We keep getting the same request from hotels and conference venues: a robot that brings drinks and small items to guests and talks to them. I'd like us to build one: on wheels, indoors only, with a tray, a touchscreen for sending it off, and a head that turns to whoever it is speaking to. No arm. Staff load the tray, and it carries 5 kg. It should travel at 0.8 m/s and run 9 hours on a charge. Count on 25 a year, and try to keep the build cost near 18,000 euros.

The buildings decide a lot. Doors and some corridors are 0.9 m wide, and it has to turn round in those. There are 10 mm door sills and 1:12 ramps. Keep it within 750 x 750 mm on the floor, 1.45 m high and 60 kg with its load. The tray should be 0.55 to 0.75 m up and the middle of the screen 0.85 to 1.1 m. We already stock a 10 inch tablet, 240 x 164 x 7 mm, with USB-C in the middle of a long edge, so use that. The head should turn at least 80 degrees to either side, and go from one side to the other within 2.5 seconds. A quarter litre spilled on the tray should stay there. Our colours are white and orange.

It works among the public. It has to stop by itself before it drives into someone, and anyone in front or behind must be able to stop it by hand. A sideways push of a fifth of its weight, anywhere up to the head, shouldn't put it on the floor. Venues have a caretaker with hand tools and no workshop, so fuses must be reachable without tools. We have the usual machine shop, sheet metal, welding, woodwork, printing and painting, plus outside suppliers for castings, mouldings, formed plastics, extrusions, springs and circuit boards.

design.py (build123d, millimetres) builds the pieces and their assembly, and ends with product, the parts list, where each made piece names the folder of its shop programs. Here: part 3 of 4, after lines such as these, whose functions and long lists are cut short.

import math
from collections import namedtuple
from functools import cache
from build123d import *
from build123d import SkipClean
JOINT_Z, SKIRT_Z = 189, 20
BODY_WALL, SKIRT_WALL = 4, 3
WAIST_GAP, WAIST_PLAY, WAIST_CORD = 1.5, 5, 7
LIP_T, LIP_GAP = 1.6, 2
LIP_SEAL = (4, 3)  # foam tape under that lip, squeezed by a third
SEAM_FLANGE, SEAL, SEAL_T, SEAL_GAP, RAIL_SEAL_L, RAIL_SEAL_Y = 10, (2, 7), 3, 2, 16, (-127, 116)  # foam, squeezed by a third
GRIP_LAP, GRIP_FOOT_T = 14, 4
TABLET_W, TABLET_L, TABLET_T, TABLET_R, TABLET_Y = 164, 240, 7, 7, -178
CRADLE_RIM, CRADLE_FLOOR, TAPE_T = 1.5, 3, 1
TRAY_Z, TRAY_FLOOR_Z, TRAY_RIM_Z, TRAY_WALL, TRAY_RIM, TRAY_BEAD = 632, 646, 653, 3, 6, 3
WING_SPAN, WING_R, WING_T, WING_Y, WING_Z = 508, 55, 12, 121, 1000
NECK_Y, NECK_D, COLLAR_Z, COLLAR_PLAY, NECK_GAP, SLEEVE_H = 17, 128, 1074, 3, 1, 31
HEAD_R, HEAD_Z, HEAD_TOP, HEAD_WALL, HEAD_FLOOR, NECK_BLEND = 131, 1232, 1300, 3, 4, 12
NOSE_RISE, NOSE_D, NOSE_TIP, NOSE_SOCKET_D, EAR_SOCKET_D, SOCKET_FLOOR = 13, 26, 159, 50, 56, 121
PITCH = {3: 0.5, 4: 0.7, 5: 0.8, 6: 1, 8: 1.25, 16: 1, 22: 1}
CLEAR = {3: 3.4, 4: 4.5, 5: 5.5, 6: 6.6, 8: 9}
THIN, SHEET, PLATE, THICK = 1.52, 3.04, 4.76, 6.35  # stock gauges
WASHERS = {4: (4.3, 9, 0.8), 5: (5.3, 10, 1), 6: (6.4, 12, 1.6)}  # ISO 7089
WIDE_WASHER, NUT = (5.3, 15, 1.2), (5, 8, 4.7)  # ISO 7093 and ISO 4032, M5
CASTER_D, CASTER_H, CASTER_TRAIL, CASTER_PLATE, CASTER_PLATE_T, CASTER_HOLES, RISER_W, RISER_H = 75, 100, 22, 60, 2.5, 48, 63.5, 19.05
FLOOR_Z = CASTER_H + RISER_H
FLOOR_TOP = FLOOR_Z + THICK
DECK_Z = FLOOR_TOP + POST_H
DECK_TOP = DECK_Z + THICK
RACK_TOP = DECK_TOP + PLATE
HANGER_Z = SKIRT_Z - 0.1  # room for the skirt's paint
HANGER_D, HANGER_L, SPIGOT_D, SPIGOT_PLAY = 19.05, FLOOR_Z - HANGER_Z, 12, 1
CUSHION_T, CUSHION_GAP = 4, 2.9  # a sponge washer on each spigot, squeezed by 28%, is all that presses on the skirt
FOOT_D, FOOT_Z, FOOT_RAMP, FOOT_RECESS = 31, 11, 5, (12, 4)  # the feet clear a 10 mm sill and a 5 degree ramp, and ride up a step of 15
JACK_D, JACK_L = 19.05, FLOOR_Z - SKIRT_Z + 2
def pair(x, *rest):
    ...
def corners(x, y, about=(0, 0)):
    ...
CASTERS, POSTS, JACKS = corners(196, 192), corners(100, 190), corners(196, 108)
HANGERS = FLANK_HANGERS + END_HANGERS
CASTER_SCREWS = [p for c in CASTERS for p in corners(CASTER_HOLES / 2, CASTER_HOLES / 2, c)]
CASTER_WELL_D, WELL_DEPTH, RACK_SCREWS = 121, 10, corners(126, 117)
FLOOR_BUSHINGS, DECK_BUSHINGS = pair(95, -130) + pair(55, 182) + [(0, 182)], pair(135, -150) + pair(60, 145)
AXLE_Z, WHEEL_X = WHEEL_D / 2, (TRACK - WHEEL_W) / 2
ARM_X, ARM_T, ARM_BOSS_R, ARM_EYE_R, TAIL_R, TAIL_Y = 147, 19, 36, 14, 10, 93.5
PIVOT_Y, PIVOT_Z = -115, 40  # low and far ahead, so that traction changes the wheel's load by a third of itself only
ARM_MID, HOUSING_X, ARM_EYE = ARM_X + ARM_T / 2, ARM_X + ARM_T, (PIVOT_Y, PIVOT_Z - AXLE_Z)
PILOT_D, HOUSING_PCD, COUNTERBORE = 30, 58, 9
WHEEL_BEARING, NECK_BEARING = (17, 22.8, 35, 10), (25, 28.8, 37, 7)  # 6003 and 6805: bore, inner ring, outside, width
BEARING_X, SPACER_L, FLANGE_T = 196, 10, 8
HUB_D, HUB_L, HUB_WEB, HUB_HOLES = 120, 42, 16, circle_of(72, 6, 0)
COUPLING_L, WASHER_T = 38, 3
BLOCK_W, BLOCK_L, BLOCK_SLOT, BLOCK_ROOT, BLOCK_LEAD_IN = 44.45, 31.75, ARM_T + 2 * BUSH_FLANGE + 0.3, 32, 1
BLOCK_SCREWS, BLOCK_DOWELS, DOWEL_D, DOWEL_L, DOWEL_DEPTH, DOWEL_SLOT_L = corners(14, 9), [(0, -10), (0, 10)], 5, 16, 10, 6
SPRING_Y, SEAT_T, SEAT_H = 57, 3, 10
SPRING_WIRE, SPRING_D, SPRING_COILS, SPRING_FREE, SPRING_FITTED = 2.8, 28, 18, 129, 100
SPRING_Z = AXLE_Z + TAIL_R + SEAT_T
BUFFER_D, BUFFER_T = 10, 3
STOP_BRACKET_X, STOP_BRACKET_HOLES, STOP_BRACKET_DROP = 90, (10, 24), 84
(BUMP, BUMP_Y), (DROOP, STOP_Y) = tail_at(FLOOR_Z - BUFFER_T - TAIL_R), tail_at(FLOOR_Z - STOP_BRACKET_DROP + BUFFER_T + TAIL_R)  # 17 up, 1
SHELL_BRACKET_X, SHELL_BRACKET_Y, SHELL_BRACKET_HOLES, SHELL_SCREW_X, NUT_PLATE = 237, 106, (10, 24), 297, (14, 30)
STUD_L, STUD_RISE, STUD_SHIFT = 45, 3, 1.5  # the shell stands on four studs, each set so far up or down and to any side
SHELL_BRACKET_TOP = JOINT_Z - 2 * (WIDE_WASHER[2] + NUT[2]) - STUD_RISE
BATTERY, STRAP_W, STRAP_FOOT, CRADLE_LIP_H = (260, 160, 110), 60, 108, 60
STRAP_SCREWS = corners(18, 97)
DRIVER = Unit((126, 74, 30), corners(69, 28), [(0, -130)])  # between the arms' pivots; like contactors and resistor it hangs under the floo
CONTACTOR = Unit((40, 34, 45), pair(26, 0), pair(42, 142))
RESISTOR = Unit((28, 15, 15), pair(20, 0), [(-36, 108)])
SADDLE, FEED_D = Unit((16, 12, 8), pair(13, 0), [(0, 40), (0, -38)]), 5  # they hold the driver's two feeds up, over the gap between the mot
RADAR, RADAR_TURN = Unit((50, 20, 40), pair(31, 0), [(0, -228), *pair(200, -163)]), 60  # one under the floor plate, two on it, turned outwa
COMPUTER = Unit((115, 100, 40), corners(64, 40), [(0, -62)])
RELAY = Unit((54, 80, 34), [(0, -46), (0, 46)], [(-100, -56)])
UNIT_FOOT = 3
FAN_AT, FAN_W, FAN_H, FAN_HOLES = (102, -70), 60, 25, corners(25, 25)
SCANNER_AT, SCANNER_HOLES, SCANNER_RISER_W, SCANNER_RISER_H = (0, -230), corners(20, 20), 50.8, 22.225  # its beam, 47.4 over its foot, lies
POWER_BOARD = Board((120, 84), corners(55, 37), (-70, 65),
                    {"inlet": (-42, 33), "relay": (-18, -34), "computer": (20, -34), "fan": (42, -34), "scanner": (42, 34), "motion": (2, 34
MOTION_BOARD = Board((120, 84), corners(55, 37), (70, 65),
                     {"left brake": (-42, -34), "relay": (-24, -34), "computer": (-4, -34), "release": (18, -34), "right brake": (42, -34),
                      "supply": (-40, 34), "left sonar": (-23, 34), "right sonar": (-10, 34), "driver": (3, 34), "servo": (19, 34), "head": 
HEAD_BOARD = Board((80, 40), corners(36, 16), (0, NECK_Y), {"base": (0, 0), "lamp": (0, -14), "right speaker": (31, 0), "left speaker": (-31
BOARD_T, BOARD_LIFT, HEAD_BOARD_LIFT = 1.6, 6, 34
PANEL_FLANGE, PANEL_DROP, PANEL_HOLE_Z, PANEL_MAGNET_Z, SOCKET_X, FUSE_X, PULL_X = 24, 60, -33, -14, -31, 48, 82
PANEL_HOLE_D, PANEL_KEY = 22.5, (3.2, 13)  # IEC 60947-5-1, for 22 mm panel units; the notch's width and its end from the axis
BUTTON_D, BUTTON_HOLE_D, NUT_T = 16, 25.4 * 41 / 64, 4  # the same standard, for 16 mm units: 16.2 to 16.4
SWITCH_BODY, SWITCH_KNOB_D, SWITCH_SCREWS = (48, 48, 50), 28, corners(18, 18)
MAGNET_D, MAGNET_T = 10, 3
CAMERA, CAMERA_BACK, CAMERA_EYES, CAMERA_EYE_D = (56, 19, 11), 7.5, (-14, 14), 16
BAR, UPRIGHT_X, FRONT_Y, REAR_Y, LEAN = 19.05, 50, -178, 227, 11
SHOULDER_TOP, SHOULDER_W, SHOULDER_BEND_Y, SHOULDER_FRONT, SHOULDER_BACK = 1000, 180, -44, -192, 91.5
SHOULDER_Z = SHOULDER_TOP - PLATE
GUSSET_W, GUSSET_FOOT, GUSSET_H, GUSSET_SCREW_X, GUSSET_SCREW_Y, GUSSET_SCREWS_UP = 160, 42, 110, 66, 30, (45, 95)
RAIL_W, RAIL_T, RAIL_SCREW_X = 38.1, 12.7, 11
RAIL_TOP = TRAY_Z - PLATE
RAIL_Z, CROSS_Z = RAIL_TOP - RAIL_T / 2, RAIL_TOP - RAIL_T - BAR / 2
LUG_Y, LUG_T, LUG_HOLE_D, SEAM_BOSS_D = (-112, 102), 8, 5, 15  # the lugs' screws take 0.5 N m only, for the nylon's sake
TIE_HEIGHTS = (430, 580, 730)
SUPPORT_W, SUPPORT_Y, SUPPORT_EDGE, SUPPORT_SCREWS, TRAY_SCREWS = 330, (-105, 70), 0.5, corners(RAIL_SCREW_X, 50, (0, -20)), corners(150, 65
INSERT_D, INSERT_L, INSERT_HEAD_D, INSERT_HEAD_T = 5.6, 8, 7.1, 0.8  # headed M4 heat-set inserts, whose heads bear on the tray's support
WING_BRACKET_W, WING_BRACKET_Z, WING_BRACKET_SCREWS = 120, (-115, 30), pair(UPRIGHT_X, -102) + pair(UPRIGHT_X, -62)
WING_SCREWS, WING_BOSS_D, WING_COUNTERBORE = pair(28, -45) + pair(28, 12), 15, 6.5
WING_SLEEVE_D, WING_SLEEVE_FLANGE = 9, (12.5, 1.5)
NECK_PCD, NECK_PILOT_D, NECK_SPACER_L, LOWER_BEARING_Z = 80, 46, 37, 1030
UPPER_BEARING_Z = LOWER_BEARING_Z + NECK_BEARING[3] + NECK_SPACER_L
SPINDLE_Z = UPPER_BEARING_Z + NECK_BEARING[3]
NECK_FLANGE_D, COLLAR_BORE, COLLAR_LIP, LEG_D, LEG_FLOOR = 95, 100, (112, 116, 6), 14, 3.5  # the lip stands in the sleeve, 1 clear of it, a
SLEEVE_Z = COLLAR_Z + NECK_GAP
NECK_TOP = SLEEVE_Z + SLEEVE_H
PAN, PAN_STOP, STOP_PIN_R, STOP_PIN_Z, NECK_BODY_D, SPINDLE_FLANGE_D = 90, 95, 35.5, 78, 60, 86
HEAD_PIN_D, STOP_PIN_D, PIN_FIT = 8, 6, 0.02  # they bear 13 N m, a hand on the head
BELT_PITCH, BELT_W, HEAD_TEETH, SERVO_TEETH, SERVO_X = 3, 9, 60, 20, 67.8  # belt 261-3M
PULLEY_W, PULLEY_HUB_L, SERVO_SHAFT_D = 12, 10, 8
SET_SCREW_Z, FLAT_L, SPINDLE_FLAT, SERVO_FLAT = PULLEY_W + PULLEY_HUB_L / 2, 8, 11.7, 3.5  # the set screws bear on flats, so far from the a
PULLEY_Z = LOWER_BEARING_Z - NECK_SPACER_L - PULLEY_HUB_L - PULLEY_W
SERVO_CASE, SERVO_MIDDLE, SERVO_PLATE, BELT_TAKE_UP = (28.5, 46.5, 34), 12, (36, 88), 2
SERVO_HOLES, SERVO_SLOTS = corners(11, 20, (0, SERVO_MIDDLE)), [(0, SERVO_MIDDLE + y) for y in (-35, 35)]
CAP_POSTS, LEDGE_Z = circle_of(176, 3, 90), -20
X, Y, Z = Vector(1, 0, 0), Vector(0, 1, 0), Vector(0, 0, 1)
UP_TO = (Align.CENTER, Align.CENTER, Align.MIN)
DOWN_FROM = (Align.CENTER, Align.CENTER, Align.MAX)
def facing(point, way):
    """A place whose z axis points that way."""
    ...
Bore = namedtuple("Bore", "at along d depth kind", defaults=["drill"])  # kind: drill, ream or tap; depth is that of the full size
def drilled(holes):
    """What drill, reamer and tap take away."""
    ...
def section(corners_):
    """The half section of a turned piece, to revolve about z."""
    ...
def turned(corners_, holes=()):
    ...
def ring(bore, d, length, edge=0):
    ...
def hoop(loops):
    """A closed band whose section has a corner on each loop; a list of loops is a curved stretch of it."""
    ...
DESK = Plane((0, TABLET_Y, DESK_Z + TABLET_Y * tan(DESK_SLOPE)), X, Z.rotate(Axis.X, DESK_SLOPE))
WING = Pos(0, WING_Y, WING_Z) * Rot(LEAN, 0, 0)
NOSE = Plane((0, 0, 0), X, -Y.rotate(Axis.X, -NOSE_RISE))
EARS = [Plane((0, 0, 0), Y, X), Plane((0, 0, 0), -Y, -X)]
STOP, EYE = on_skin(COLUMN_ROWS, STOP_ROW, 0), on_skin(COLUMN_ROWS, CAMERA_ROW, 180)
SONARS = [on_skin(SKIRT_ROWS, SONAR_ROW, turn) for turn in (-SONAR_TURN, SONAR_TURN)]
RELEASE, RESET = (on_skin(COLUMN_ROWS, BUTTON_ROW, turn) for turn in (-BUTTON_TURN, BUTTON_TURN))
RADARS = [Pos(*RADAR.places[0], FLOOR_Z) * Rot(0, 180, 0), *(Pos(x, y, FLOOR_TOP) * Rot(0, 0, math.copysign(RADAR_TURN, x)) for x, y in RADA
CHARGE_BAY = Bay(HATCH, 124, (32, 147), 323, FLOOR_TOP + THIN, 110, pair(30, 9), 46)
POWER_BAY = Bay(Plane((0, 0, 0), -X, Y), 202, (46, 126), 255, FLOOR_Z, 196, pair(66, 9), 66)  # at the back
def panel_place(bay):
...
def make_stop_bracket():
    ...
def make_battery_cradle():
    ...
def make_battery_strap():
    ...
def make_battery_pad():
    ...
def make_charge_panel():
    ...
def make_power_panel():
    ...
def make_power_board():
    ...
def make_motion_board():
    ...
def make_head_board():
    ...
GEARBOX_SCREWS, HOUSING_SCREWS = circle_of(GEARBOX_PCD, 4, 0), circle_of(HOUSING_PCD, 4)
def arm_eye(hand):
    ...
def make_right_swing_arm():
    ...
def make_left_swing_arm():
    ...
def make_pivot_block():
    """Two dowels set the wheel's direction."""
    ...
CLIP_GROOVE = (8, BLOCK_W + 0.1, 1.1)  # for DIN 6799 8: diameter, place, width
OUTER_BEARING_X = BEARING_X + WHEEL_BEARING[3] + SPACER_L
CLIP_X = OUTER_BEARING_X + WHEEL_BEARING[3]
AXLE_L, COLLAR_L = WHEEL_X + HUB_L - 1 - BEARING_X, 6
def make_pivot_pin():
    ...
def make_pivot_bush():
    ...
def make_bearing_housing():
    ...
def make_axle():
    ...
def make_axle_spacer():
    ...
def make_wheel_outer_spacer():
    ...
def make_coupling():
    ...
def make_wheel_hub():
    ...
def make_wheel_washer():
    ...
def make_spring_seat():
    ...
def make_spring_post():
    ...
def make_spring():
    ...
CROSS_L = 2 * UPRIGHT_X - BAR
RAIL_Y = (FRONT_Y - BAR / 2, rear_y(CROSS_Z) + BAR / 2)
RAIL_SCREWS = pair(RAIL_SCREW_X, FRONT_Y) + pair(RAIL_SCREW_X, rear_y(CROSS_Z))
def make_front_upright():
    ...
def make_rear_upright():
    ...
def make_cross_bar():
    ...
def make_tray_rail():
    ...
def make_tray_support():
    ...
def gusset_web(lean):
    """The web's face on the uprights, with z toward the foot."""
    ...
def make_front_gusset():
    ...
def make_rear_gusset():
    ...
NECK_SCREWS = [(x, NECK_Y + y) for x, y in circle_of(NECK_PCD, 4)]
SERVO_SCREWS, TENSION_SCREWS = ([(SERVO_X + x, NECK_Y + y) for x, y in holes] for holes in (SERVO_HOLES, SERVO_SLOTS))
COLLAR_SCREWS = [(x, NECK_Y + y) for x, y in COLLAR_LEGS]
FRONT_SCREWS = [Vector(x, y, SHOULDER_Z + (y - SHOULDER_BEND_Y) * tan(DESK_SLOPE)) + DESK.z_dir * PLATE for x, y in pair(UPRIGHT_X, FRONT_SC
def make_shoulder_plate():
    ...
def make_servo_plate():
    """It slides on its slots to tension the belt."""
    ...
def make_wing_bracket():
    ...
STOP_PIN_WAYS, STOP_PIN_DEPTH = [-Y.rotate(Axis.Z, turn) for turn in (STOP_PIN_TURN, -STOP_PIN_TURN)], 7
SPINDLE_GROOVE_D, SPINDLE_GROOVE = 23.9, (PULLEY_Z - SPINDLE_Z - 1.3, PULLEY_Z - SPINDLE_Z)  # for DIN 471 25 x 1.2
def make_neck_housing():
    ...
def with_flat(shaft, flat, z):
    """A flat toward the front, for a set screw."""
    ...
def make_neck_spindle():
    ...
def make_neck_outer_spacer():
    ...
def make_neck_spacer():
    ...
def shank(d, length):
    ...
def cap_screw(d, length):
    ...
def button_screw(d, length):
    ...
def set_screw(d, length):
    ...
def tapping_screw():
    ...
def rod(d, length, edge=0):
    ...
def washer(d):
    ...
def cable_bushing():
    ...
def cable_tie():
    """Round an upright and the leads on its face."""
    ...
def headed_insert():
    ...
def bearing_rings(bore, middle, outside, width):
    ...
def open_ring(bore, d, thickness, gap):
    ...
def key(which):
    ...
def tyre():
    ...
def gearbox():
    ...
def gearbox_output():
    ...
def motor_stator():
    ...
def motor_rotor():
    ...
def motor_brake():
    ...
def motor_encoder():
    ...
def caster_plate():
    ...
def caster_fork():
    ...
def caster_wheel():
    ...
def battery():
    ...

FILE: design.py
def flanged_unit(unit):
    w, l, h = unit.size
    with BuildPart() as case:
        Box(w, l, h, align=UP_TO)
        chamfer(case.edges().group_by(Axis.Z)[-1], 2)
        with BuildSketch():
            Rectangle(max(w, 2 * max(x for x, _ in unit.holes) + 12), max(l, 2 * max(y for _, y in unit.holes) + 12))
            with Locations(*unit.holes):
                Circle(CLEAR[4] / 2, mode=Mode.SUBTRACT)
        extrude(amount=UNIT_FOOT)
    return case.part


def cable_saddle():
    with BuildPart() as saddle:
        add(flanged_unit(SADDLE))
        Box(2 * FEED_D + 0.4, SADDLE.size[1], FEED_D + 0.2, align=UP_TO, mode=Mode.SUBTRACT)
    return saddle.part


def computer():
    w, l, h = COMPUTER.size
    with BuildPart() as case:
        add(flanged_unit(COMPUTER))
        with Locations((0, 0, h)), GridLocations(10, 1, 10, 1):  # cooling fins
            Box(5, l, 14, mode=Mode.SUBTRACT)
    return case.part


def fan():
    with BuildPart() as piece:
        with BuildSketch():
            RectangleRounded(FAN_W, FAN_W, 4)
            Circle(FAN_W / 2 - 2, mode=Mode.SUBTRACT)
            Circle(13)
            with PolarLocations(20, 7):
                Rectangle(17, 5)
            with Locations(*FAN_HOLES):
                Circle(CLEAR[3] / 2, mode=Mode.SUBTRACT)
        extrude(amount=FAN_H)
    return piece.part


def scanner():
    with BuildPart() as piece:
        Box(50, 50, 35, align=UP_TO)
        revolve(section([(0, 35), (48, 35), (42, 70, 3), (0, 70)]), Axis.Z)
        add(drilled([Bore((x, y, 0), Z, 3, 8, "tap") for x, y in SCANNER_HOLES]), mode=Mode.SUBTRACT)
    return piece.part


def panel_unit(length, *front):
    """A 22 mm unit: its threaded barrel behind the panel, and what shows in front."""
    return turned([(0, -length), (22, -length, 1), (22, 0), (29, 0), (29, 4, 1), *front])


def keyed_unit(length, *front):
    """With a nib in the panel's notch, so that it can't turn."""
    with BuildPart() as unit:
        add(panel_unit(length, *front))
        with Locations((0, 10)):
            Box(PANEL_KEY[0] - 0.3, PANEL_KEY[1] - 10.3, THIN - 0.2, align=(Align.CENTER, Align.MIN, Align.MAX))
    return unit.part


def panel_nut(d, across, height=NUT_T):
    with BuildPart() as nut:
        with BuildSketch():
            RegularPolygon(across / 2, 6, major_radius=False)
            Circle(d / 2, mode=Mode.SUBTRACT)
        extrude(amount=height)
    return nut.part


def main_switch():
    """Its origin is on the panel's back."""
    with BuildPart() as switch:
        Box(*SWITCH_BODY, align=DOWN_FROM)
        fillet(switch.edges().filter_by(Axis.Z), 3)
        Cylinder(SWITCH_KNOB_D / 2, 8, align=UP_TO)
        Box(8, SWITCH_KNOB_D - 3, 24, align=UP_TO)
        add(drilled([Bore((x, y, 0), -Z, 4, 8, "tap") for x, y in SWITCH_SCREWS]), mode=Mode.SUBTRACT)
    return switch.part


BUTTON_L = 28


def push_button():
    return turned([(0, -BUTTON_L), (BUTTON_D, -BUTTON_L, 1), (BUTTON_D, 0), (20, 0), (20, 2, 0.6), (13, 2), (13, 3.5, 0.5), (0, 3.5)])


def pull_knob():
    """It locks when it is pulled out, and the rear hatch then won't go on."""
    return turned([(0, -BUTTON_L), (BUTTON_D, -BUTTON_L, 1), (BUTTON_D, 0), (20, 0), (20, 2, 0.6), (7, 2), (7, 17), (22, 19), (22, 25, 1), (9, 25), (9, 27, 0.5), (0, 27)])


def waist_seal():
    """It is stretched round the rebate and bonded in its cove; the band slides up over it."""
    lines = round_cord(WAIST_CORD / 2, 330, 0, 0.25)
    return hoop([lines[:7], lines[6:] + lines[:1]])


@cache
def frame_seal():
    wide, thick = LIP_SEAL
    return hoop([on_flank(0, LIP_GAP), on_flank(-wide, LIP_GAP), on_flank(-wide, LIP_GAP - thick), on_flank(0, LIP_GAP - thick)])


def nose_parts():
    """The red nose, lit from inside; its origin is on the bezel."""
    high = NOSE_TIP - SOCKET_FLOOR - BEZEL_H
    with BuildPart() as button:
        revolve(section([(6, -BUTTON_L), (BUTTON_D, -BUTTON_L, 1), (BUTTON_D, 0), (NOSE_D, 0, 0.3), (NOSE_D, high), (0, high), (0, 10), (6, 10)]), Axis.Z)
        fillet(button.edges().group_by(Axis.Z)[-1], 8)
    return button.part, turned([(0, -BUTTON_L - 2), (6, -BUTTON_L - 2), (6, 4), (5, 4), (5, 9, 1.6), (0, 9)])


USB_C, USB_PLUG = (6.65, 8.3, 2.5), (12, 12, 16)  # the socket's depth, width and height, to the USB Type-C standard; the angled plug's body


def tablet_plug():
    """Its origin is in the middle of the socket's mouth."""
    with BuildPart() as piece:
        with Locations((0, 0, TABLET_T / 2 - 0.5)):
            Box(*USB_PLUG, align=(Align.MAX, Align.CENTER, Align.MAX))
        chamfer(piece.edges().group_by(Axis.Z)[-1], 1.5)
        with BuildSketch(Plane.YZ):
            SlotOverall(*USB_C[1:])
        extrude(amount=USB_C[0])
    return piece.part


def tablet_parts():
    with BuildPart() as case:
        with BuildSketch():
            RectangleRounded(TABLET_W, TABLET_L, TABLET_R)
        extrude(amount=-TABLET_T)
        fillet(case.edges().group_by(Axis.Z)[0], 2)
        Box(TABLET_W - 22, TABLET_L - 30, 1, align=DOWN_FROM, mode=Mode.SUBTRACT)
        with BuildSketch(Plane((-TABLET_W / 2, 0, -TABLET_T / 2), Y, X)):
            SlotOverall(*USB_C[1:])
        extrude(amount=USB_C[0], mode=Mode.SUBTRACT)
    with BuildPart() as screen:
        Box(TABLET_W - 22, TABLET_L - 30, 1, align=DOWN_FROM)
    return case.part, screen.part


def camera():
    with BuildPart() as piece:
        Box(*CAMERA, align=DOWN_FROM)
        with Locations(*[(x, 0) for x in CAMERA_EYES]):
            Cylinder(4, 2, mode=Mode.SUBTRACT)
    return piece.part


def servo_parts():
    with BuildPart() as case:
        with Locations((0, SERVO_MIDDLE)):
            Box(*SERVO_CASE, align=UP_TO)
        Cylinder(4.05, 8, align=UP_TO, mode=Mode.SUBTRACT)
        add(drilled([Bore((x, y, 0), Z, 3, 7, "tap") for x, y in SERVO_HOLES]), mode=Mode.SUBTRACT)
    d, end = SERVO_SHAFT_D - 0.02, PULLEY_Z - SHOULDER_Z
    return case.part, with_flat(turned([(0, end), (d, end, 0.5), (d, 7.95), (0, 7.95)]), SERVO_FLAT, end + SET_SCREW_Z)

def tip_radius(teeth):
    return teeth * BELT_PITCH / math.pi / 2 - 0.38


def pulley(teeth, bore, hub, flange=0):
    with BuildPart() as wheel:
        with BuildSketch():
            Circle(tip_radius(teeth))
            with PolarLocations(tip_radius(teeth) - 0.3, teeth):
                Circle(0.95, mode=Mode.SUBTRACT)
        extrude(amount=PULLEY_W)
        Cylinder(hub / 2, PULLEY_W + PULLEY_HUB_L, align=UP_TO)
        if flange:
            with Locations((0, 0, 0), (0, 0, PULLEY_W - 1)):
                Cylinder(flange / 2, 1, align=UP_TO)
        Hole(bore / 2)
        with Locations(facing((0, 0, SET_SCREW_Z), -Y)):
            Cylinder(2, hub, align=UP_TO, mode=Mode.SUBTRACT)
    return wheel.part


def belt():
    def wrap(more):
        big, small = tip_radius(HEAD_TEETH) + more, tip_radius(SERVO_TEETH) + more
        s = (big - small) / SERVO_X
        c = math.sqrt(1 - s * s)
        a, b, d, e = (big * s, big * c), (big * s, -big * c), (SERVO_X + small * s, -small * c), (SERVO_X + small * s, small * c)
        return Wire([Edge.make_three_point_arc(a, (-big, 0), b), Edge.make_line(b, d), Edge.make_three_point_arc(d, (SERVO_X + small, 0), e), Edge.make_line(e, a)])

    with BuildPart() as piece:
        extrude(Face(wrap(1.3), [wrap(0)]), BELT_W, dir=Z)
    return piece.part


def thread(d, start, end, male=False):
    return {"male": male, "d": d, "pitch": PITCH[d], "from": list(start), "to": list(end)}


# ================================================================ assembly
def on(points, z):
    """Places on a level face, pointing up."""
    return [Pos(x, y, z) for x, y in points]


def under(points, z):
    return [Pos(x, y, z) * Rot(180, 0, 0) for x, y in points]


def drive(x, points=((0, 0),), turn=0):
    """Places on the right and then the left wheel's axis, x from the middle, pointing outward."""
    return [Pos(0, 0, AXLE_Z) * Rot(0, flip, 0) * Plane.YZ.offset(x).location * Pos(*p) * Rot(turn, 0, 0) for flip in (0, 180) for p in points]


def pivots(x, turn=0):
    """Places on the right and then the left arm's pivot."""
    return [drive(x, [arm_eye(hand)], turn)[k] for k, hand in enumerate((1, -1))]


def outward(points, z):
    """Places whose y axis points to the nearer flank."""
    return [Pos(x, y, z) * Rot(0, 0, -math.copysign(90, x)) for x, y in points]


def neck(z):
    return Pos(0, NECK_Y, z)


def named(piece, *numbers):
    return [f"{piece}-{k}" for k in numbers]


if __name__ == "__main__":
    HEAD = neck(HEAD_Z)
    GUSSETS = [Pos(0, GUSSET_Y["front"], DECK_TOP) * Rot(0, 0, 180), Pos(0, GUSSET_Y["rear"], DECK_TOP)]
    BRACKET = WING * Pos(0, -WING_STANDOFF, 0) * Plane.XZ.location
    CHARGE, POWER = panel_place(CHARGE_BAY), panel_place(POWER_BAY)
    SOCKET, SWITCH, MAIN_FUSE, CHARGE_FUSE = CHARGE * on_panel(SOCKET_X), *(POWER * on_panel(x) for x in (0, -FUSE_X, FUSE_X))
    PULLS = [POWER * on_panel(x) for x in (PULL_X, -PULL_X)]
    # On each stud, from the top: a washer and a nut clamp the shell's foot; two nuts with washers hold the bracket between them
    STUD_WASHERS = [JOINT_Z - WIDE_WASHER[2], SHELL_BRACKET_TOP, SHELL_BRACKET_TOP - SHEET - WIDE_WASHER[2]]
    STUD_NUTS = [STUD_WASHERS[0] - NUT[2], STUD_WASHERS[1] + WIDE_WASHER[2], STUD_WASHERS[2] - NUT[2]]
    BEZEL = HEAD * NOSE.offset(SOCKET_FLOOR).location
    SNOUT, PLUG = BEZEL * Pos(0, 0, BEZEL_H), DESK.location * Pos(-TABLET_W / 2, 0, -TABLET_T / 2)
    WING_SEATS = [WING * facing((x, WING_T - WING_COUNTERBORE, z), Y) for x, z in WING_SCREWS]
    SERVO = Pos(SERVO_X, NECK_Y, SHOULDER_Z)
    LUGS = [facing((side * (RAIL_W / 2 + LUG_T), y, RAIL_Z), X * side) for side in (1, -1) for y in LUG_Y]
    TIES = [place for x in (UPRIGHT_X, -UPRIGHT_X) for z in TIE_HEIGHTS for place in (Pos(x, FRONT_Y, z), Pos(x, rear_y(z), z) * Rot(LEAN, 0, 180))]
    BATTERY_Z, BOARD_Z, HEAD_BOARD_Z = FLOOR_TOP + THIN, RACK_TOP + BOARD_LIFT, NECK_TOP + HEAD_FLOOR + HEAD_BOARD_LIFT
    PADS = [*(Plane((0, side * STRAP_IN, BATTERY_Z + BATTERY[2] / 2), X, Y * -side).location for side in (1, -1)), *under([(0, 0)], BATTERY_Z + STRAP_H),
            *(Plane((side * (CRADLE_LIP_X - THIN), 0, BATTERY_Z + CRADLE_LIP_H / 2), Z, X * -side).location for side in (1, -1))]
    wheel_inner, wheel_outer = bearing_rings(*WHEEL_BEARING)
    neck_inner, neck_outer = bearing_rings(*NECK_BEARING)
    tablet_case, tablet_screen = tablet_parts()
    servo_case, servo_shaft = servo_parts()
    nose_button, nose_lamp = nose_parts()
    magnet, fuse_holder = rod(MAGNET_D, MAGNET_T, 0.2), keyed_unit(50, (20, 4), (18, 14, 1), (0, 14))

    def each(places, piece):
        return [place * piece for place in places]

    def behind(skin, wall):
        """A nut's place behind a curved wall."""
        return skin.offset(-wall - NUT_T - 0.2).location

    assembly = Compound(children=[
        Pos(0, 0, FLOOR_Z) * make_floor_plate(),  # Floor plate-1
        *each([Pos(x, y - RISER_W / 2, CASTER_H + RISER_H / 2) * Rot(-90, 0, 0) for x, y in CASTERS], make_caster_riser()),  # Caster riser
        *each(on(CASTERS, 0), caster_plate()),  # Caster plate
        *each(on(CASTERS, 0), caster_fork()),  # Caster fork
        *each([Pos(x, y + CASTER_TRAIL, CASTER_D / 2) * Rot(0, 90, 0) for x, y in CASTERS], caster_wheel()),  # Caster wheel
        *each(under(CASTER_SCREWS, CASTER_H - CASTER_PLATE_T), washer(6)),  # Caster washer
        *each(under(CASTER_SCREWS, CASTER_H - CASTER_PLATE_T - WASHERS[6][2]), cap_screw(6, 30)),  # Caster screw
        *each(on(POSTS, FLOOR_TOP), make_base_post()),  # Base post
        *each(under(POSTS, FLOOR_Z) + on(POSTS, DECK_TOP), cap_screw(8, 20)),  # Post screw
        *each(on(HANGERS, HANGER_Z), make_skirt_hanger()),  # Skirt hanger
        *each(on(HANGERS, FLOOR_TOP), cap_screw(8, 20)),  # Hanger screw
        *each(on(JACKS, FLOOR_Z - JACK_L), make_jack_post()),  # Jack post
        *each(on(JACKS, FLOOR_TOP), cap_screw(6, 16)),  # Jack screw
        *each(outward(corners(SHELL_BRACKET_X, SHELL_BRACKET_Y), FLOOR_TOP), make_shell_bracket()),  # Shell bracket
        *each(on(SHELL_BRACKET_SCREWS, FLOOR_TOP + SHEET), cap_screw(5, 10)),  # Bracket screw
        *each(on(FLOOR_BUSHINGS, FLOOR_TOP) + on(DECK_BUSHINGS, DECK_TOP), cable_bushing()),  # Cable bushing

        drive(ARM_X)[0] * make_right_swing_arm(),  # Right swing arm-1
        drive(ARM_X)[1] * make_left_swing_arm(),  # Left swing arm-1
        *each(pivots(ARM_X) + pivots(HOUSING_X, 180), make_pivot_bush()),  # Pivot bush
        *each(on(pair(ARM_MID, PIVOT_Y), PIVOT_Z), make_pivot_block()),  # Pivot block
        *each(pivots(ARM_MID - BLOCK_W / 2), make_pivot_pin()),  # Pivot pin
        *each(pivots(ARM_MID - BLOCK_W / 2 + CLIP_GROOVE[1] + 0.05), open_ring(8, 16, 1, 6.5)),  # Pivot clip
        *each(on(PIVOT_DOWELS, FLOOR_Z - DOWEL_DEPTH), rod(DOWEL_D, DOWEL_L, 0.5)),  # Pivot dowel
        *each(on(PIVOT_SCREWS, FLOOR_TOP), cap_screw(6, 20)),  # Pivot screw
        *each(drive(ARM_X), gearbox()),  # Gearbox
        *each(drive(ARM_X), gearbox_output()),  # Gearbox output
        *each(drive(ARM_X), motor_stator()),  # Motor stator
        *each(drive(ARM_X), motor_rotor()),  # Motor rotor
        *each(drive(ARM_X), motor_brake()),  # Motor brake
        *each(drive(ARM_X), motor_encoder()),  # Motor encoder
        *each(drive(HOUSING_X - COUNTERBORE, GEARBOX_SCREWS), cap_screw(4, 16)),  # Gearbox screw
        *each(drive(BEARING_X - COLLAR_L - COUPLING_L), make_coupling()),  # Coupling
        *each(drive(HOUSING_X), make_bearing_housing()),  # Bearing housing
        *each(drive(HOUSING_X + FLANGE_T, HOUSING_SCREWS), cap_screw(5, 20)),  # Housing screw
        *each(drive(BEARING_X), make_axle()),  # Axle
        *each(drive(BEARING_X), key("gear")),  # Coupling key
        *each(drive(BEARING_X), key("wheel")),  # Wheel key
        *each(drive(BEARING_X) + drive(OUTER_BEARING_X), wheel_inner),  # Wheel bearing inner ring
        *each(drive(BEARING_X) + drive(OUTER_BEARING_X), wheel_outer),  # Wheel bearing outer ring
        *each(drive(OUTER_BEARING_X - SPACER_L) + drive(CLIP_X), make_axle_spacer()),  # Axle spacer
        *each(drive(OUTER_BEARING_X - SPACER_L), make_wheel_outer_spacer()),  # Wheel outer spacer
        *each(drive(CLIP_X), open_ring(31, 37, 1.5, 6)),  # Wheel circlip
        *each(drive(WHEEL_X), make_wheel_hub()),  # Wheel hub
        *each(drive(WHEEL_X), tyre()),  # Tyre
        *each(drive(WHEEL_X + HUB_L), make_wheel_washer()),  # Wheel washer
        *each(drive(WHEEL_X + HUB_L + WASHER_T), cap_screw(6, 16)),  # Wheel screw
        *each(on(pair(ARM_MID, SPRING_Y), AXLE_Z + TAIL_R), make_spring_seat()),  # Spring seat
        *each(on(pair(ARM_MID, SPRING_Y), AXLE_Z + TAIL_R + SEAT_H), cap_screw(5, 20)),  # Seat screw
        *each(on(pair(ARM_MID, SPRING_Y), SPRING_Z), make_spring()),  # Spring
        *each(on(pair(ARM_MID, SPRING_Y), SPRING_Z + SPRING_FITTED), make_spring_post()),  # Spring post
        *each(on(pair(ARM_MID, SPRING_Y), DECK_TOP), cap_screw(6, 16)),  # Spring post screw
        *each(outward(pair(STOP_BRACKET_X, STOP_Y), FLOOR_Z), make_stop_bracket()),  # Stop bracket
        *each(under(STOP_BRACKET_SCREWS, FLOOR_Z - SHEET), washer(5)),  # Stop washer
        *each(under(STOP_BRACKET_SCREWS, FLOOR_Z - SHEET - WASHERS[5][2]), cap_screw(5, 10)),  # Stop screw
        *each(on(pair(ARM_MID, BUMP_Y), FLOOR_Z) + under(pair(ARM_MID, STOP_Y), FLOOR_Z - STOP_BRACKET_DROP),
              turned([(0, -BUFFER_T), (BUFFER_D, -BUFFER_T, 0.5), (BUFFER_D, 0), (0, 0)])),  # Buffer

        Pos(0, 0, FLOOR_TOP) * Rot(0, 0, 90) * make_battery_cradle(),  # Battery cradle-1
        Pos(0, 0, BATTERY_Z) * battery(),  # Battery-1
        *each(PADS, make_battery_pad()),  # Battery pad
        Pos(0, 0, BATTERY_Z) * make_battery_strap(),  # Battery strap-1
        *each(on(STRAP_SCREWS, BATTERY_Z + THIN), washer(5)),  # Strap washer
        *each(on(STRAP_SCREWS, BATTERY_Z + THIN + WASHERS[5][2]), cap_screw(5, 10)),  # Strap screw
        *each(under(DRIVER.places, FLOOR_Z), flanged_unit(DRIVER)),  # Motor driver
        *each(under(CONTACTOR.places, FLOOR_Z), flanged_unit(CONTACTOR)),  # Contactor
        *each(under(RESISTOR.places, FLOOR_Z), flanged_unit(RESISTOR)),  # Precharge resistor
        *each(under(SADDLE.places, FLOOR_Z), cable_saddle()),  # Cable saddle
        *each(RADARS, flanged_unit(RADAR)),  # Safety radar
        *each(under(HUNG_SCREWS + RADAR_SCREWS[:2], FLOOR_Z - UNIT_FOOT) + on(RADAR_SCREWS[2:], FLOOR_TOP + UNIT_FOOT)
              + on(unit_screws(COMPUTER) + unit_screws(RELAY), RACK_TOP + UNIT_FOOT), cap_screw(4, 8)),  # Unit screw
        Pos(SCANNER_AT[0], SCANNER_AT[1] - SCANNER_RISER_W / 2, FLOOR_TOP + SCANNER_RISER_H / 2) * Rot(-90, 0, 0) * make_scanner_riser(),  # Scanner riser-1
        Pos(*SCANNER_AT, FLOOR_TOP + SCANNER_RISER_H) * scanner(),  # Laser scanner-1
        *each(under(SCANNER_SCREWS, FLOOR_Z), cap_screw(3, 35)),  # Scanner screw
        CHARGE * make_charge_panel(),  # Charge panel-1
        POWER * make_power_panel(),  # Power panel-1
        *each(on(CHARGE_FIXINGS, FLOOR_TOP + THIN) + under(POWER_FIXINGS, FLOOR_Z - THIN), cap_screw(4, 8)),  # Panel screw
        SOCKET * keyed_unit(22, (17, 4), (17, -12), (0, -12)),  # Charge socket-1
        SWITCH * Pos(0, 0, -THIN) * main_switch(),  # Main switch-1
        *each([SWITCH * Pos(*p) for p in SWITCH_SCREWS], button_screw(4, 8)),  # Switch screw
        MAIN_FUSE * fuse_holder,  # Main fuse-1
        CHARGE_FUSE * fuse_holder,  # Charge fuse-1
        *each(PULLS, pull_knob()),  # Release knob
        *each([p * Pos(0, 0, -THIN - NUT_T) for p in (SOCKET, MAIN_FUSE, CHARGE_FUSE)] + [behind(STOP, BODY_WALL), *(behind(s, SKIRT_WALL) for s in SONARS)],
              panel_nut(22, 27)),  # Panel nut

        Pos(0, 0, DECK_Z) * make_deck_plate(),  # Deck plate-1
        Pos(0, 0, DECK_TOP) * make_rack_plate(),  # Rack plate-1
        *each(on(RACK_SCREWS, RACK_TOP), cap_screw(4, 10)),  # Rack screw
        *each(on(COMPUTER.places, RACK_TOP), computer()),  # Computer
        *each(on(RELAY.places, RACK_TOP), flanged_unit(RELAY)),  # Safety relay
        Pos(*FAN_AT, RACK_TOP) * fan(),  # Fan-1
        *each(on(FAN_SCREWS, RACK_TOP + FAN_H), cap_screw(3, 30)),  # Fan screw
        *each(on(BOARD_SCREWS, RACK_TOP), turned(ring(3.2, 6, BOARD_LIFT))),  # Board spacer
        Pos(*POWER_BOARD.place, BOARD_Z) * make_power_board(),  # Power board-1
        Pos(*MOTION_BOARD.place, BOARD_Z) * make_motion_board(),  # Motion board-1
        *each(on(BOARD_SCREWS, BOARD_Z + BOARD_T), cap_screw(3, 12)),  # Board screw

        GUSSETS[0] * make_front_gusset(),  # Front gusset-1
        GUSSETS[1] * make_rear_gusset(),  # Rear gusset-1
        *each(on(GUSSET_FOOT_SCREWS, DECK_TOP + SHEET), cap_screw(5, 10)),  # Foot screw
        *each(on(pair(UPRIGHT_X, FRONT_Y), DECK_TOP), make_front_upright()),  # Front upright
        *each([Pos(x, 0, 0) * REAR_FOOT for x in (UPRIGHT_X, -UPRIGHT_X)], make_rear_upright()),  # Rear upright
        *each(under(UPRIGHT_SCREWS, DECK_Z) + [facing(p, DESK.z_dir) for p in FRONT_SCREWS] + on(pair(UPRIGHT_X, rear_y(SHOULDER_Z)), SHOULDER_TOP),
              cap_screw(6, 16)),  # Upright screw
        *each([g * gusset_web(lean).location * Pos(x, z, SHEET) for g, lean in zip(GUSSETS, (0, LEAN)) for up in GUSSET_SCREWS_UP for x, z in pair(UPRIGHT_X, up)],
              cap_screw(5, 12)),  # Gusset screw
        *each([Pos(-CROSS_L / 2, y, CROSS_Z) * Plane.YZ.location for y in (FRONT_Y, rear_y(CROSS_Z))], make_cross_bar()),  # Cross bar
        *each([facing((side * (UPRIGHT_X + BAR / 2), y, CROSS_Z), X * side) for side in (1, -1) for y in (FRONT_Y, rear_y(CROSS_Z))], cap_screw(6, 30)),  # Cross screw
        Pos(0, RAIL_Y[0], RAIL_Z) * Rot(-90, 0, 0) * make_tray_rail(),  # Tray rail-1
        *each(on(RAIL_SCREWS, RAIL_TOP), cap_screw(5, 25)),  # Rail screw
        Pos(0, 0, SHOULDER_Z) * make_shoulder_plate(),  # Shoulder plate-1
        BRACKET * make_wing_bracket(),  # Wing bracket-1
        *each([BRACKET * facing((x, z, 0), -Z) for x, z in WING_BRACKET_SCREWS], button_screw(6, 20)),  # Wing bracket screw
        *each(TIES, cable_tie()),  # Cable tie

        neck(SHOULDER_TOP) * make_neck_housing(),  # Neck housing-1
        *each([neck(SHOULDER_TOP + STOP_PIN_Z) * facing(way * (NECK_BODY_D / 2 - STOP_PIN_DEPTH), way) for way in STOP_PIN_WAYS], rod(STOP_PIN_D, 16, 0.6)),  # Stop pin
        *each(under(NECK_SCREWS, SHOULDER_Z), cap_screw(5, 12)),  # Neck screw
        *each([neck(LOWER_BEARING_Z), neck(UPPER_BEARING_Z)], neck_inner),  # Neck bearing inner ring
        *each([neck(LOWER_BEARING_Z), neck(UPPER_BEARING_Z)], neck_outer),  # Neck bearing outer ring
        *each([neck(UPPER_BEARING_Z - NECK_SPACER_L), neck(LOWER_BEARING_Z - NECK_SPACER_L)], make_neck_spacer()),  # Neck spacer
        neck(UPPER_BEARING_Z - NECK_SPACER_L) * make_neck_outer_spacer(),  # Neck outer spacer-1
        neck(SPINDLE_Z) * open_ring(34, 39, 1.5, 6),  # Neck circlip-1
        neck(SPINDLE_Z) * make_neck_spindle(),  # Neck spindle-1
        neck(NECK_TOP + HEAD_FLOOR - 40) * Pos(*HEAD_PIN) * rod(HEAD_PIN_D, 40, 0.8),  # Head pin-1
        SERVO * servo_case,  # Servo case-1
        SERVO * servo_shaft,  # Servo shaft-1
        SERVO * Pos(0, 0, -SHEET) * make_servo_plate(),  # Servo plate-1
        *each(under(SERVO_SCREWS, SHOULDER_Z - SHEET), cap_screw(3, 8)),  # Servo screw
        *each(under(TENSION_SCREWS, SHOULDER_Z - SHEET), washer(4)),  # Tension washer
        *each(under(TENSION_SCREWS, SHOULDER_Z - SHEET - WASHERS[4][2]), cap_screw(4, 8)),  # Tension screw
        neck(PULLEY_Z) * pulley(HEAD_TEETH, NECK_BEARING[0], 40),  # Head pulley-1
        neck(PULLEY_Z - 1.2) * open_ring(SPINDLE_GROOVE_D, 30, 1.2, 4),  # Pulley circlip-1
        Pos(SERVO_X, NECK_Y, PULLEY_Z) * pulley(SERVO_TEETH, SERVO_SHAFT_D, 16, 23),  # Servo pulley-1
        *each([facing((x, NECK_Y - r - 4, PULLEY_Z + SET_SCREW_Z), -Y) for x, r in ((0, SPINDLE_FLAT), (SERVO_X, SERVO_FLAT))], set_screw(4, 4)),  # Set screw
        neck(PULLEY_Z + (PULLEY_W - BELT_W) / 2) * belt(),  # Belt-1

        make_body_shell(),  # Body shell-1
        *each(on(SHELL_SCREWS, JOINT_Z + BODY_WALL + GRIP_FOOT_T), make_nut_plate()),  # Nut plate
        *each(on(SHELL_SCREWS, JOINT_Z + BODY_WALL + GRIP_FOOT_T + THICK + 1), turned(shank(5, STUD_L) + [(0, 0)])),  # Shell stud
        *each([place for z in STUD_WASHERS for place in on(SHELL_SCREWS, z)], turned(ring(*WIDE_WASHER))),  # Shell washer
        *each([place for z in STUD_NUTS for place in on(SHELL_SCREWS, z)], panel_nut(*NUT)),  # Shell nut
        waist_seal(),  # Waist seal-1
        make_right_grip(),  # Right grip-1
        make_left_grip(),  # Left grip-1
        STOP.location * panel_unit(40, (16, 4), (16, 13), (40, 13), (40, 19), (30, 25), (0, 27)),  # Stop button-1
        RELEASE.location * push_button(),  # Brake release-1
        RESET.location * push_button(),  # Reset button-1
        *each([behind(RELEASE, BODY_WALL), behind(RESET, BODY_WALL), SNOUT * Pos(0, 0, -BEZEL_WEB - NUT_T), *(p * Pos(0, 0, -THIN - NUT_T) for p in PULLS)],
              panel_nut(BUTTON_D, 19)),  # Button nut
        make_skirt(),  # Skirt-1
        *each(on(HANGERS, HANGER_Z + SPIGOT_L - CUSHION_T), turned(ring(SPIGOT_D, 19, CUSHION_T))),  # Skirt cushion
        *each(on(HANGERS, FOOT_Z), make_skirt_foot()),  # Skirt foot
        *each(under(HANGERS, FOOT_Z + FOOT_RECESS[1]), button_screw(6, 16)),  # Skirt screw
        *each([s.location for s in SONARS], turned([(0, -20), (22, -20, 1), (22, 0), (26, 0), (26, 2, 1), (0, 2)])),  # Ultrasonic sensor
        make_hatch(),  # Hatch-1
        make_rear_hatch(),  # Rear hatch-1
        make_waist_band(),  # Waist band-1
        make_right_liner(),  # Right liner-1
        make_left_liner(),  # Left liner-1
        make_upper_right_frame(),  # Upper right frame-1
        make_lower_right_frame(),  # Lower right frame-1
        make_upper_left_frame(),  # Upper left frame-1
        make_lower_left_frame(),  # Lower left frame-1
        frame_seal(),  # Right frame seal-1
        other_hand(frame_seal()),  # Left frame seal-1
        *each([facing((0, y, z), X * side) for side in (1, -1) for y, z in SEAM_MAGNETS], magnet),  # Seam magnet
        Plane.YZ.offset(SEAL_GAP / 2 - SEAL_T).location * make_seam_seal(),  # Seam seal-1
        *each(on([(0, y) for y in RAIL_SEAL_Y], RAIL_TOP), make_rail_seal()),  # Rail seal
        *each(LUGS, washer(4)),  # Liner washer
        *each([lug * Pos(0, 0, WASHERS[4][2]) for lug in LUGS], button_screw(4, 16)),  # Liner screw
        Pos(0, 0, RAIL_TOP) * make_tray_support(),  # Tray support-1
        *each(on(SUPPORT_SCREWS, TRAY_Z), button_screw(5, 12)),  # Support screw
        Pos(0, 0, TRAY_Z) * make_tray(),  # Tray-1
        *each(under(TRAY_SCREWS, TRAY_Z), headed_insert()),  # Tray insert
        *each(under(TRAY_SCREWS, RAIL_TOP), button_screw(4, 12)),  # Tray screw
        WING * make_wing(),  # Wing-1
        *each(WING_SEATS, make_wing_sleeve()),  # Wing sleeve
        *each([seat * Pos(0, 0, WING_SLEEVE_FLANGE[1]) for seat in WING_SEATS], button_screw(6, 35)),  # Wing screw
        DESK.location * make_tablet_cradle(),  # Tablet cradle-1
        EYE.offset(-CAMERA_BACK).location * camera(),  # Depth camera-1
        *each([DESK.location * Pos(x, y, -TABLET_T - TAPE_T) for x, y in TAPES], make_tablet_tape()),  # Tablet tape
        DESK.location * tablet_case,  # Tablet-1
        DESK.location * tablet_screen,  # Tablet screen-1
        PLUG * tablet_plug(),  # Tablet plug-1

        neck(COLLAR_Z) * make_neck_collar(),  # Neck collar-1

        *each(on(COLLAR_SCREWS, SHOULDER_TOP + LEG_FLOOR), button_screw(4, 8)),  # Collar screw
        DESK.location * make_collar_blend(),  # Collar blend-1
        neck(SLEEVE_Z) * make_neck_sleeve(),  # Neck sleeve-1
        HEAD * make_head_bowl(),  # Head bowl-1
        *each([neck(NECK_TOP + HEAD_FLOOR) * Pos(*p) for p in HEAD_SCREWS], washer(4)),  # Head washer
        *each([neck(NECK_TOP + HEAD_FLOOR + WASHERS[4][2]) * Pos(*p) for p in HEAD_SCREWS], button_screw(4, 16)),  # Head screw
        SNOUT * nose_button,  # Nose-1
        BEZEL * make_nose_bezel(),  # Nose bezel-1
        SNOUT * nose_lamp,  # Nose lamp-1
        *each([HEAD * ear.offset(SOCKET_FLOOR).location for ear in EARS], make_ear_grille()),  # Ear grille
        *each([HEAD * ear.offset(SOCKET_FLOOR - HEAD_WALL).location for ear in EARS],
              turned([(0, -16), (22, -16), (22, -8), (40, -3), (40, 0), (34, 0), (10, -4), (0, -3)])),  # Speaker
        neck(HEAD_BOARD_Z) * make_head_board(),  # Head board-1
        *each([neck(HEAD_BOARD_Z + BOARD_T) * Pos(*p) for p in HEAD_BOARD.holes], tapping_screw()),  # Head board screw
        HEAD * make_head_cap(),  # Head cap-1
        *each([bay.plane.location * Pos(x, z, bay.face) for bay in (CHARGE_BAY, POWER_BAY) for x, z in bay_magnets(bay)]
              + [HEAD * Pos(x, y, z) for z in (LEDGE_Z - MAGNET_T, LEDGE_Z) for x, y in CAP_POSTS], magnet),  # Magnet
    ])

    # ============================================================ product
    WHITE, ORANGE, GREY, BLACK = "white paint", "#b8481c paint", "#b4b0ae paint", "black plastic"
    ALU, SHEET_ALU, STEEL = "aluminium 6061-T6", "aluminium 5052-H32", "mild steel S235"
    MADE = {
        ("PA6", WHITE): ["Body shell"],
        ("ABS", WHITE): ["Skirt"],
        ("PA12", WHITE): ["Hatch", "Rear hatch", "Right grip", "Left grip", "Right liner", "Left liner", "Tray", "Wing", "Neck collar", "Collar blend", "Head bowl",
                          "Nose bezel", "Ear grille"],
        ("PC", "#b8481c plastic"): ["Waist band"],
        ("PA12", ORANGE): ["Upper right frame", "Lower right frame", "Upper left frame", "Lower left frame"],
        ("PA12", GREY): ["Head cap"],
        ("PA12", "black paint"): ["Tablet cradle"],
        (ALU, "polished aluminium"): ["Neck sleeve"],
        (ALU, "aluminium"): ["Floor plate", "Deck plate", "Rack plate", "Nut plate", "Scanner riser", "Jack post",
                             "Right swing arm", "Left swing arm", "Pivot block", "Bearing housing", "Wheel outer spacer", "Wheel hub", "Spring post",
                             "Front upright", "Rear upright", "Cross bar", "Tray rail", "Tray support", "Wing bracket", "Neck housing", "Neck spindle",
                             "Neck spacer", "Neck outer spacer", "Servo plate", "Wing sleeve"],
        (SHEET_ALU, "aluminium"): ["Shell bracket", "Front gusset", "Rear gusset", "Shoulder plate"],
        (STEEL, "zinc steel"): ["Caster riser", "Base post", "Stop bracket", "Battery cradle", "Battery strap", "Charge panel", "Power panel"],
        ("steel C45", "blackened steel"): ["Axle", "Coupling", "Pivot pin", "Axle spacer", "Wheel washer", "Skirt hanger", "Skirt foot"],
        ("phosphor bronze", "bronze"): ["Pivot bush"],
        ("acetal (POM)", BLACK): ["Spring seat"],
        ("spring steel", "spring steel"): ["Spring"],
        ("foam", "black foam"): ["Battery pad", "Tablet tape", "Seam seal", "Rail seal"],
        ("FR4", "green"): ["Power board", "Motion board", "Head board"],
    }
    # The skirt's screws have a dry nylon patch, and no liquid locker comes near the ABS or the polycarbonate.
    STANDARD = {
        "Caster screw": "ISO4762 M6x30", "Post screw": "ISO4762 M8x20", "Hanger screw": "ISO4762 M8x20", "Bracket screw": "ISO4762 M5x10",
        "Pivot clip": "DIN6799 8", "Pivot screw": "ISO4762 M6x20", "Gearbox screw": "ISO4762 M4x16", "Housing screw": "ISO4762 M5x20",
        "Wheel bearing inner ring": "BEARING 6003", "Wheel bearing outer ring": "BEARING 6003", "Wheel screw": "ISO4762 M6x16", "Seat screw": "ISO4762 M5x20",
        "Spring post screw": "ISO4762 M6x16", "Stop screw": "ISO4762 M5x10", "Buffer": "FOOT 10x3", "Strap screw": "ISO4762 M5x10", "Unit screw": "ISO4762 M4x8",
        "Scanner screw": "ISO4762 M3x35", "Panel screw": "ISO4762 M4x8", "Fan screw": "ISO4762 M3x30", "Board screw": "ISO4762 M3x12", "Foot screw": "ISO4762 M5x10",
        "Upright screw": "ISO4762 M6x16", "Gusset screw": "ISO4762 M5x12", "Cross screw": "ISO4762 M6x30", "Rail screw": "ISO4762 M5x25",
        "Wing bracket screw": "ISO7380 M6x20", "Stop pin": "ISO2338 6x16", "Neck screw": "ISO4762 M5x12", "Neck bearing inner ring": "BEARING 6805",
        "Neck bearing outer ring": "BEARING 6805", "Head pin": "ISO2338 8x40", "Servo screw": "ISO4762 M3x8", "Set screw": "ISO4026 M4x4",
        "Rack screw": "ISO4762 M4x10", "Shell stud": "ROD M5x45", "Skirt screw": "ISO7380 M6x16", "Support screw": "ISO7380 M5x12",
        "Tray screw": "ISO7380 M4x12", "Wing screw": "ISO7380 M6x35", "Collar screw": "ISO7380 M4x8", "Head screw": "ISO7380 M4x16", "Switch screw": "ISO7380 M4x8",
        "Head board screw": "TAPPING 2.9x9.5", "Magnet": "MAGNET 10x3", "Seam magnet": "MAGNET 10x3", "Liner screw": "ISO7380 M4x16", "Tension screw": "ISO4762 M4x8",
        "Caster washer": "ISO7089 M6", "Stop washer": "ISO7089 M5", "Shell nut": "ISO4032 M5", "Tension washer": "ISO7089 M4", "Liner washer": "ISO7089 M4",
        "Head washer": "ISO7089 M4", "Strap washer": "ISO7089 M5", "Jack screw": "ISO4762 M6x16", "Pivot dowel": "ISO2338 5x16",
    }
    CASTER = "swivel castor 75 mm, polyurethane wheel, 50 kg"
    GEARMOTOR = "brushless motor 24 V 100 W 3000 rpm with planetary gearbox 25:1, spring brake 24 V 6 W with hand release, and 500-line encoder"
    TABLET, SERVO_UNIT = "10 inch touchscreen tablet, USB-C 5 V 10 W, starts when powered", "bus servo 12 V 6 W, 0.4 N m rated, 1.1 N m at stall, multi-turn absolute encoder"
    SNOUT_UNIT = "lit stop button 16 mm, latching, red head 26 mm, two NC contacts 24 V 1 A, LED lamp 20 mA"
    barrel = lambda length, d=22: [thread(d, (0, 0, 0), (0, 0, -length), male=True)]

    def bought(name, material, finish, grams, **more):
        return {"bought": name, "material": material, "finish": finish, "grams": grams, **more}

    UNITS = {
        "Caster plate": bought(CASTER, "steel", "zinc steel", 150), "Caster fork": bought(CASTER, "steel", "zinc steel", 110),
        "Caster wheel": bought(CASTER, "polyurethane", "dark grey plastic", 100),
        "Cable bushing": bought("snap-in cable bushing for a 26 mm hole", "PA6", BLACK, 2, flexible=True),
        "Cable tie": bought("cable tie 4.8 x 160", "PA6", BLACK, 1, flexible=True),
        "Gearbox": bought(GEARMOTOR, "steel", "steel", 520, threads=[thread(4, (x, y, 0), (x, y, -8)) for x, y in GEARBOX_SCREWS]),
        "Gearbox output": bought(GEARMOTOR, "steel", "steel", 260), "Motor stator": bought(GEARMOTOR, "steel", "black paint", 520),
        "Motor rotor": bought(GEARMOTOR, "steel", "steel", 200), "Motor brake": bought(GEARMOTOR, "steel", "zinc steel", 240),
        "Motor encoder": bought(GEARMOTOR, "plastic", BLACK, 25),
        "Coupling key": bought("parallel key DIN 6885 A 4x4x12", "steel", "steel", 2), "Wheel key": bought("parallel key DIN 6885 A 5x5x12", "steel", "steel", 2),
        "Wheel circlip": bought("circlip DIN 472 35x1.5", "spring steel", "blackened steel", 3, flexible=True),
        "Neck circlip": bought("spiral retaining ring without lugs, for a 37 bore, groove 39 x 1.6", "spring steel", "blackened steel", 3, flexible=True),
        "Pulley circlip": bought("circlip DIN 471 25x1.2", "spring steel", "blackened steel", 2, flexible=True),
        "Tyre": bought("polyurethane tyre 150 x 40, bore 120", "polyurethane", "dark grey plastic", 300),
        "Battery": bought("LiFePO4 battery 25.6 V 20 Ah with protection board, thermistor and charge gauge on RS-485", "ABS", "#28405c plastic", 6000),
        "Motor driver": bought("dual brushless motor driver 24 V 2 x 15 A, with separate logic supply, safe torque off and encoder outputs", "aluminium", "black paint", 380),
        "Contactor": bought("DC contactor 50 A with mirror contact, coil 24 V 2 W", "PA6", BLACK, 130),
        "Precharge resistor": bought("wirewound resistor 47 ohm in an aluminium case, size 25", "aluminium", "aluminium", 15),
        "Cable saddle": bought("cable saddle for two 5 mm leads", "PA6", BLACK, 2),
        "Release knob": bought("locking pull knob M16 with Bowden cable, 15 mm stroke", "steel", BLACK, 45, threads=barrel(BUTTON_L, BUTTON_D)),
        "Shell washer": bought("wide washer ISO 7093 M5", "steel", "zinc steel", 1.5),
        "Tray insert": bought("headed knurled heat-set insert M4x8, head 7.1 x 0.8, for a 5.6 hole", "brass", "brass", 1, threads=[thread(4, (0, 0, 0), (0, 0, -INSERT_L))]),
        "Skirt cushion": bought("EPDM sponge washer 12 x 19 x 4", "foam", "black foam", 0.2),
        "Waist seal": bought("EPDM sponge cord 7 mm, cut to length", "foam", "black foam", 25),
        **{f"{side} frame seal": bought("self-adhesive foam tape 4 x 3, cut to length", "foam", "black foam", 3) for side in ("Right", "Left")},
        "Main fuse": bought("panel fuse holder 22 mm with fuse 10 x 38, 30 A 32 V", "PA6", BLACK, 35, threads=barrel(50)),
        "Charge fuse": bought("panel fuse holder 22 mm with fuse 10 x 38, 8 A 32 V", "PA6", BLACK, 35, threads=barrel(50)),
        "Laser scanner": bought("infrared laser scanner 270 deg, 12 V 4 W, Ethernet", "PC", BLACK, 130, threads=[thread(3, (x, y, 0), (x, y, 8)) for x, y in SCANNER_HOLES]),
        "Safety radar": bought("safety radar 60 GHz, 120 deg, 24 V 2 W, two OSSD outputs, corridor fields switched by two inputs", "PC", BLACK, 70),
        "Main switch": bought("rotary battery switch 48 x 48, 32 V 40 A", "PA6", "red plastic", 130, threads=[thread(4, (x, y, 0), (x, y, -8)) for x, y in SWITCH_SCREWS]),
        "Charge socket": bought("keyed charging socket 22 mm, 29.2 V 5 A, with pilot contact", "PA6", BLACK, 25, threads=barrel(22)),
        "Stop button": bought("emergency stop button 22 mm, latching, two NC contacts 24 V 2 A", "PA6", "red plastic", 50, threads=barrel(40)),
        "Nose": bought(SNOUT_UNIT, "PC", "#8c1414 plastic", 22, threads=barrel(BUTTON_L, BUTTON_D)), "Nose lamp": bought(SNOUT_UNIT, "PC", "red plastic", 1),
        "Panel nut": bought("panel nut M22x1", "PA6", BLACK, 2, threads=[thread(22, (0, 0, 0), (0, 0, NUT_T))]),
        "Button nut": bought("panel nut M16x1", "PA6", BLACK, 1, threads=[thread(BUTTON_D, (0, 0, 0), (0, 0, NUT_T))]),
        "Computer": bought("fanless computer with radio and inertial sensor, 12 V 15 W, with a USB-C port for 5 V 3 A", "aluminium", "dark grey paint", 750),
        "Safety relay": bought("configurable safety relay, 20 inputs, 8 outputs, speed monitor for two encoders, serial port, 24 V 2 W", "PA6", "yellow plastic", 230),
        "Fan": bought("fan 60 x 25, 12 V 1 W", "PBT", BLACK, 60),
        "Board spacer": bought("nylon spacer 3.2 x 6 x 6", "PA6", "white plastic", 0.2),
        "Servo case": bought(SERVO_UNIT, "aluminium", BLACK, 72, threads=[thread(3, (x, y, 0), (x, y, 7)) for x, y in SERVO_HOLES]),
        "Servo shaft": bought(SERVO_UNIT, "steel", "steel", 14),
        "Head pulley": bought("timing pulley HTD 3M, 60 teeth, bore 25", "aluminium", "aluminium", 85, threads=[thread(4, (0, -20, SET_SCREW_Z), (0, -12.5, SET_SCREW_Z))]),
        "Servo pulley": bought("timing pulley HTD 3M, 20 teeth, bore 8", "aluminium", "aluminium", 11, threads=[thread(4, (0, -8, SET_SCREW_Z), (0, -4, SET_SCREW_Z))]),
        "Belt": bought("timing belt HTD 261-3M-9", "rubber", "black rubber", 6),
        "Ultrasonic sensor": bought("ultrasonic sensor M22, 5 V 0.1 W", "ABS", BLACK, 12, threads=barrel(20)),
        "Depth camera": bought("time-of-flight depth camera, USB 5 V 1 W", "aluminium", BLACK, 20),
        "Reset button": bought("push button 16 mm, 24 V 1 A", "stainless steel", "steel", 14, threads=barrel(BUTTON_L, BUTTON_D)),
        "Brake release": bought("two-pole push button 16 mm, hold to run, 24 V 2 A", "stainless steel", "steel", 14, threads=barrel(BUTTON_L, BUTTON_D)),
        "Tablet plug": bought("angled USB-C plug of the tablet's lead", "PVC", BLACK, 4),
        "Tablet": bought(TABLET, "aluminium", BLACK, 400), "Tablet screen": bought(TABLET, "LCD module", "#59626c plastic", 60),
        "Speaker": bought("speaker 40 mm, 8 ohm 2 W", "steel", BLACK, 25),
    }

    def span(piece, first, last):
        return named(piece, *range(first, last + 1))

    def every(piece):
        return span(piece, 1, COUNT[piece])

    COUNT = {piece: count for count, pieces in {
        2: ["Spring", "Spring post", "Spring post screw", "Stop bracket", "Contactor", "Front upright", "Rear upright", "Cross bar", "Tension washer",
            "Tension screw", "Rail seal", "Ear grille", "Speaker", "Cable saddle", "Release knob"],
        3: ["Collar screw"],
        4: ["Caster riser", "Base post", "Jack post", "Jack screw", "Shell bracket", "Stop washer", "Stop screw", "Strap washer", "Strap screw", "Scanner screw",
            "Switch screw", "Rack screw", "Fan screw", "Foot screw", "Rail screw", "Wing bracket screw", "Neck screw", "Servo screw", "Shell stud",
            "Support screw", "Tray insert", "Tray screw", "Wing sleeve", "Wing screw", "Tablet tape", "Head washer", "Head screw", "Head board screw"],
        8: ["Skirt hanger", "Hanger screw", "Bracket screw", "Pivot screw", "Board spacer", "Board screw", "Skirt cushion", "Skirt foot", "Skirt screw"],
        12: ["Cable tie"], 16: ["Caster washer", "Caster screw"]}.items() for piece in pieces}
    SIDES = [(1, "right", 1), (2, "left", -1)]  # copy number, name, sign of x
    GEARMOTOR_PARTS = ["Gearbox", "Gearbox output", "Motor stator", "Motor rotor", "Motor brake", "Motor encoder"]

    def of(k, *pieces):
        return [f"{piece}-{k}" for piece in pieces]

    def put(copies, way=None, travel=40, **more):
        return {"put": copies, **({"from": list(way), "travel": travel} if way else {}), **more}

    bodies = {"frame": ["Floor plate-1"],
              "head": [*of(1, "Neck spindle", "Head pulley", "Pulley circlip", "Set screw", "Head pin", "Neck sleeve", "Head bowl", "Head board", "Head cap"),
                       *of(1, "Nose", "Nose bezel", "Nose lamp"), "Button nut-3", *span("Neck bearing inner ring", 1, 2), *span("Neck spacer", 1, 2),
                       *every("Head washer"), *every("Head screw"), *every("Ear grille"), *every("Speaker"), *every("Head board screw"), *span("Magnet", 5, 10)],
              "servo": ["Servo shaft-1", "Servo pulley-1", "Set screw-2"]}
    joints = [{"name": "head pan", "type": "hinge", "on": "frame", "moves": "head", "at": [0, NECK_Y, UPPER_BEARING_Z], "axis": [0, 0, 1], "range": [-PAN, PAN]},
              {"name": "servo", "type": "hinge", "on": "frame", "moves": "servo", "at": [SERVO_X, NECK_Y, SHOULDER_TOP], "axis": [0, 0, 1]}]
    couples = [{"follows": "servo", "drive": "head pan", "between": ["Servo pulley-1", "Head pulley-1"], "belt": "Belt-1"}]
    drives = [{"joint": "head pan", "by": ["Servo case-1", "Servo shaft-1"], "rated": 1, "peak": 3, "speed": 90, "brake": False}]
    bushed = ["Floor plate-1"] * len(FLOOR_BUSHINGS) + ["Deck plate-1"] * len(DECK_BUSHINGS)
    tied = [f"{pillar} upright-{k}" for k in (1, 2) for _ in TIE_HEIGHTS for pillar in ("Front", "Rear")]
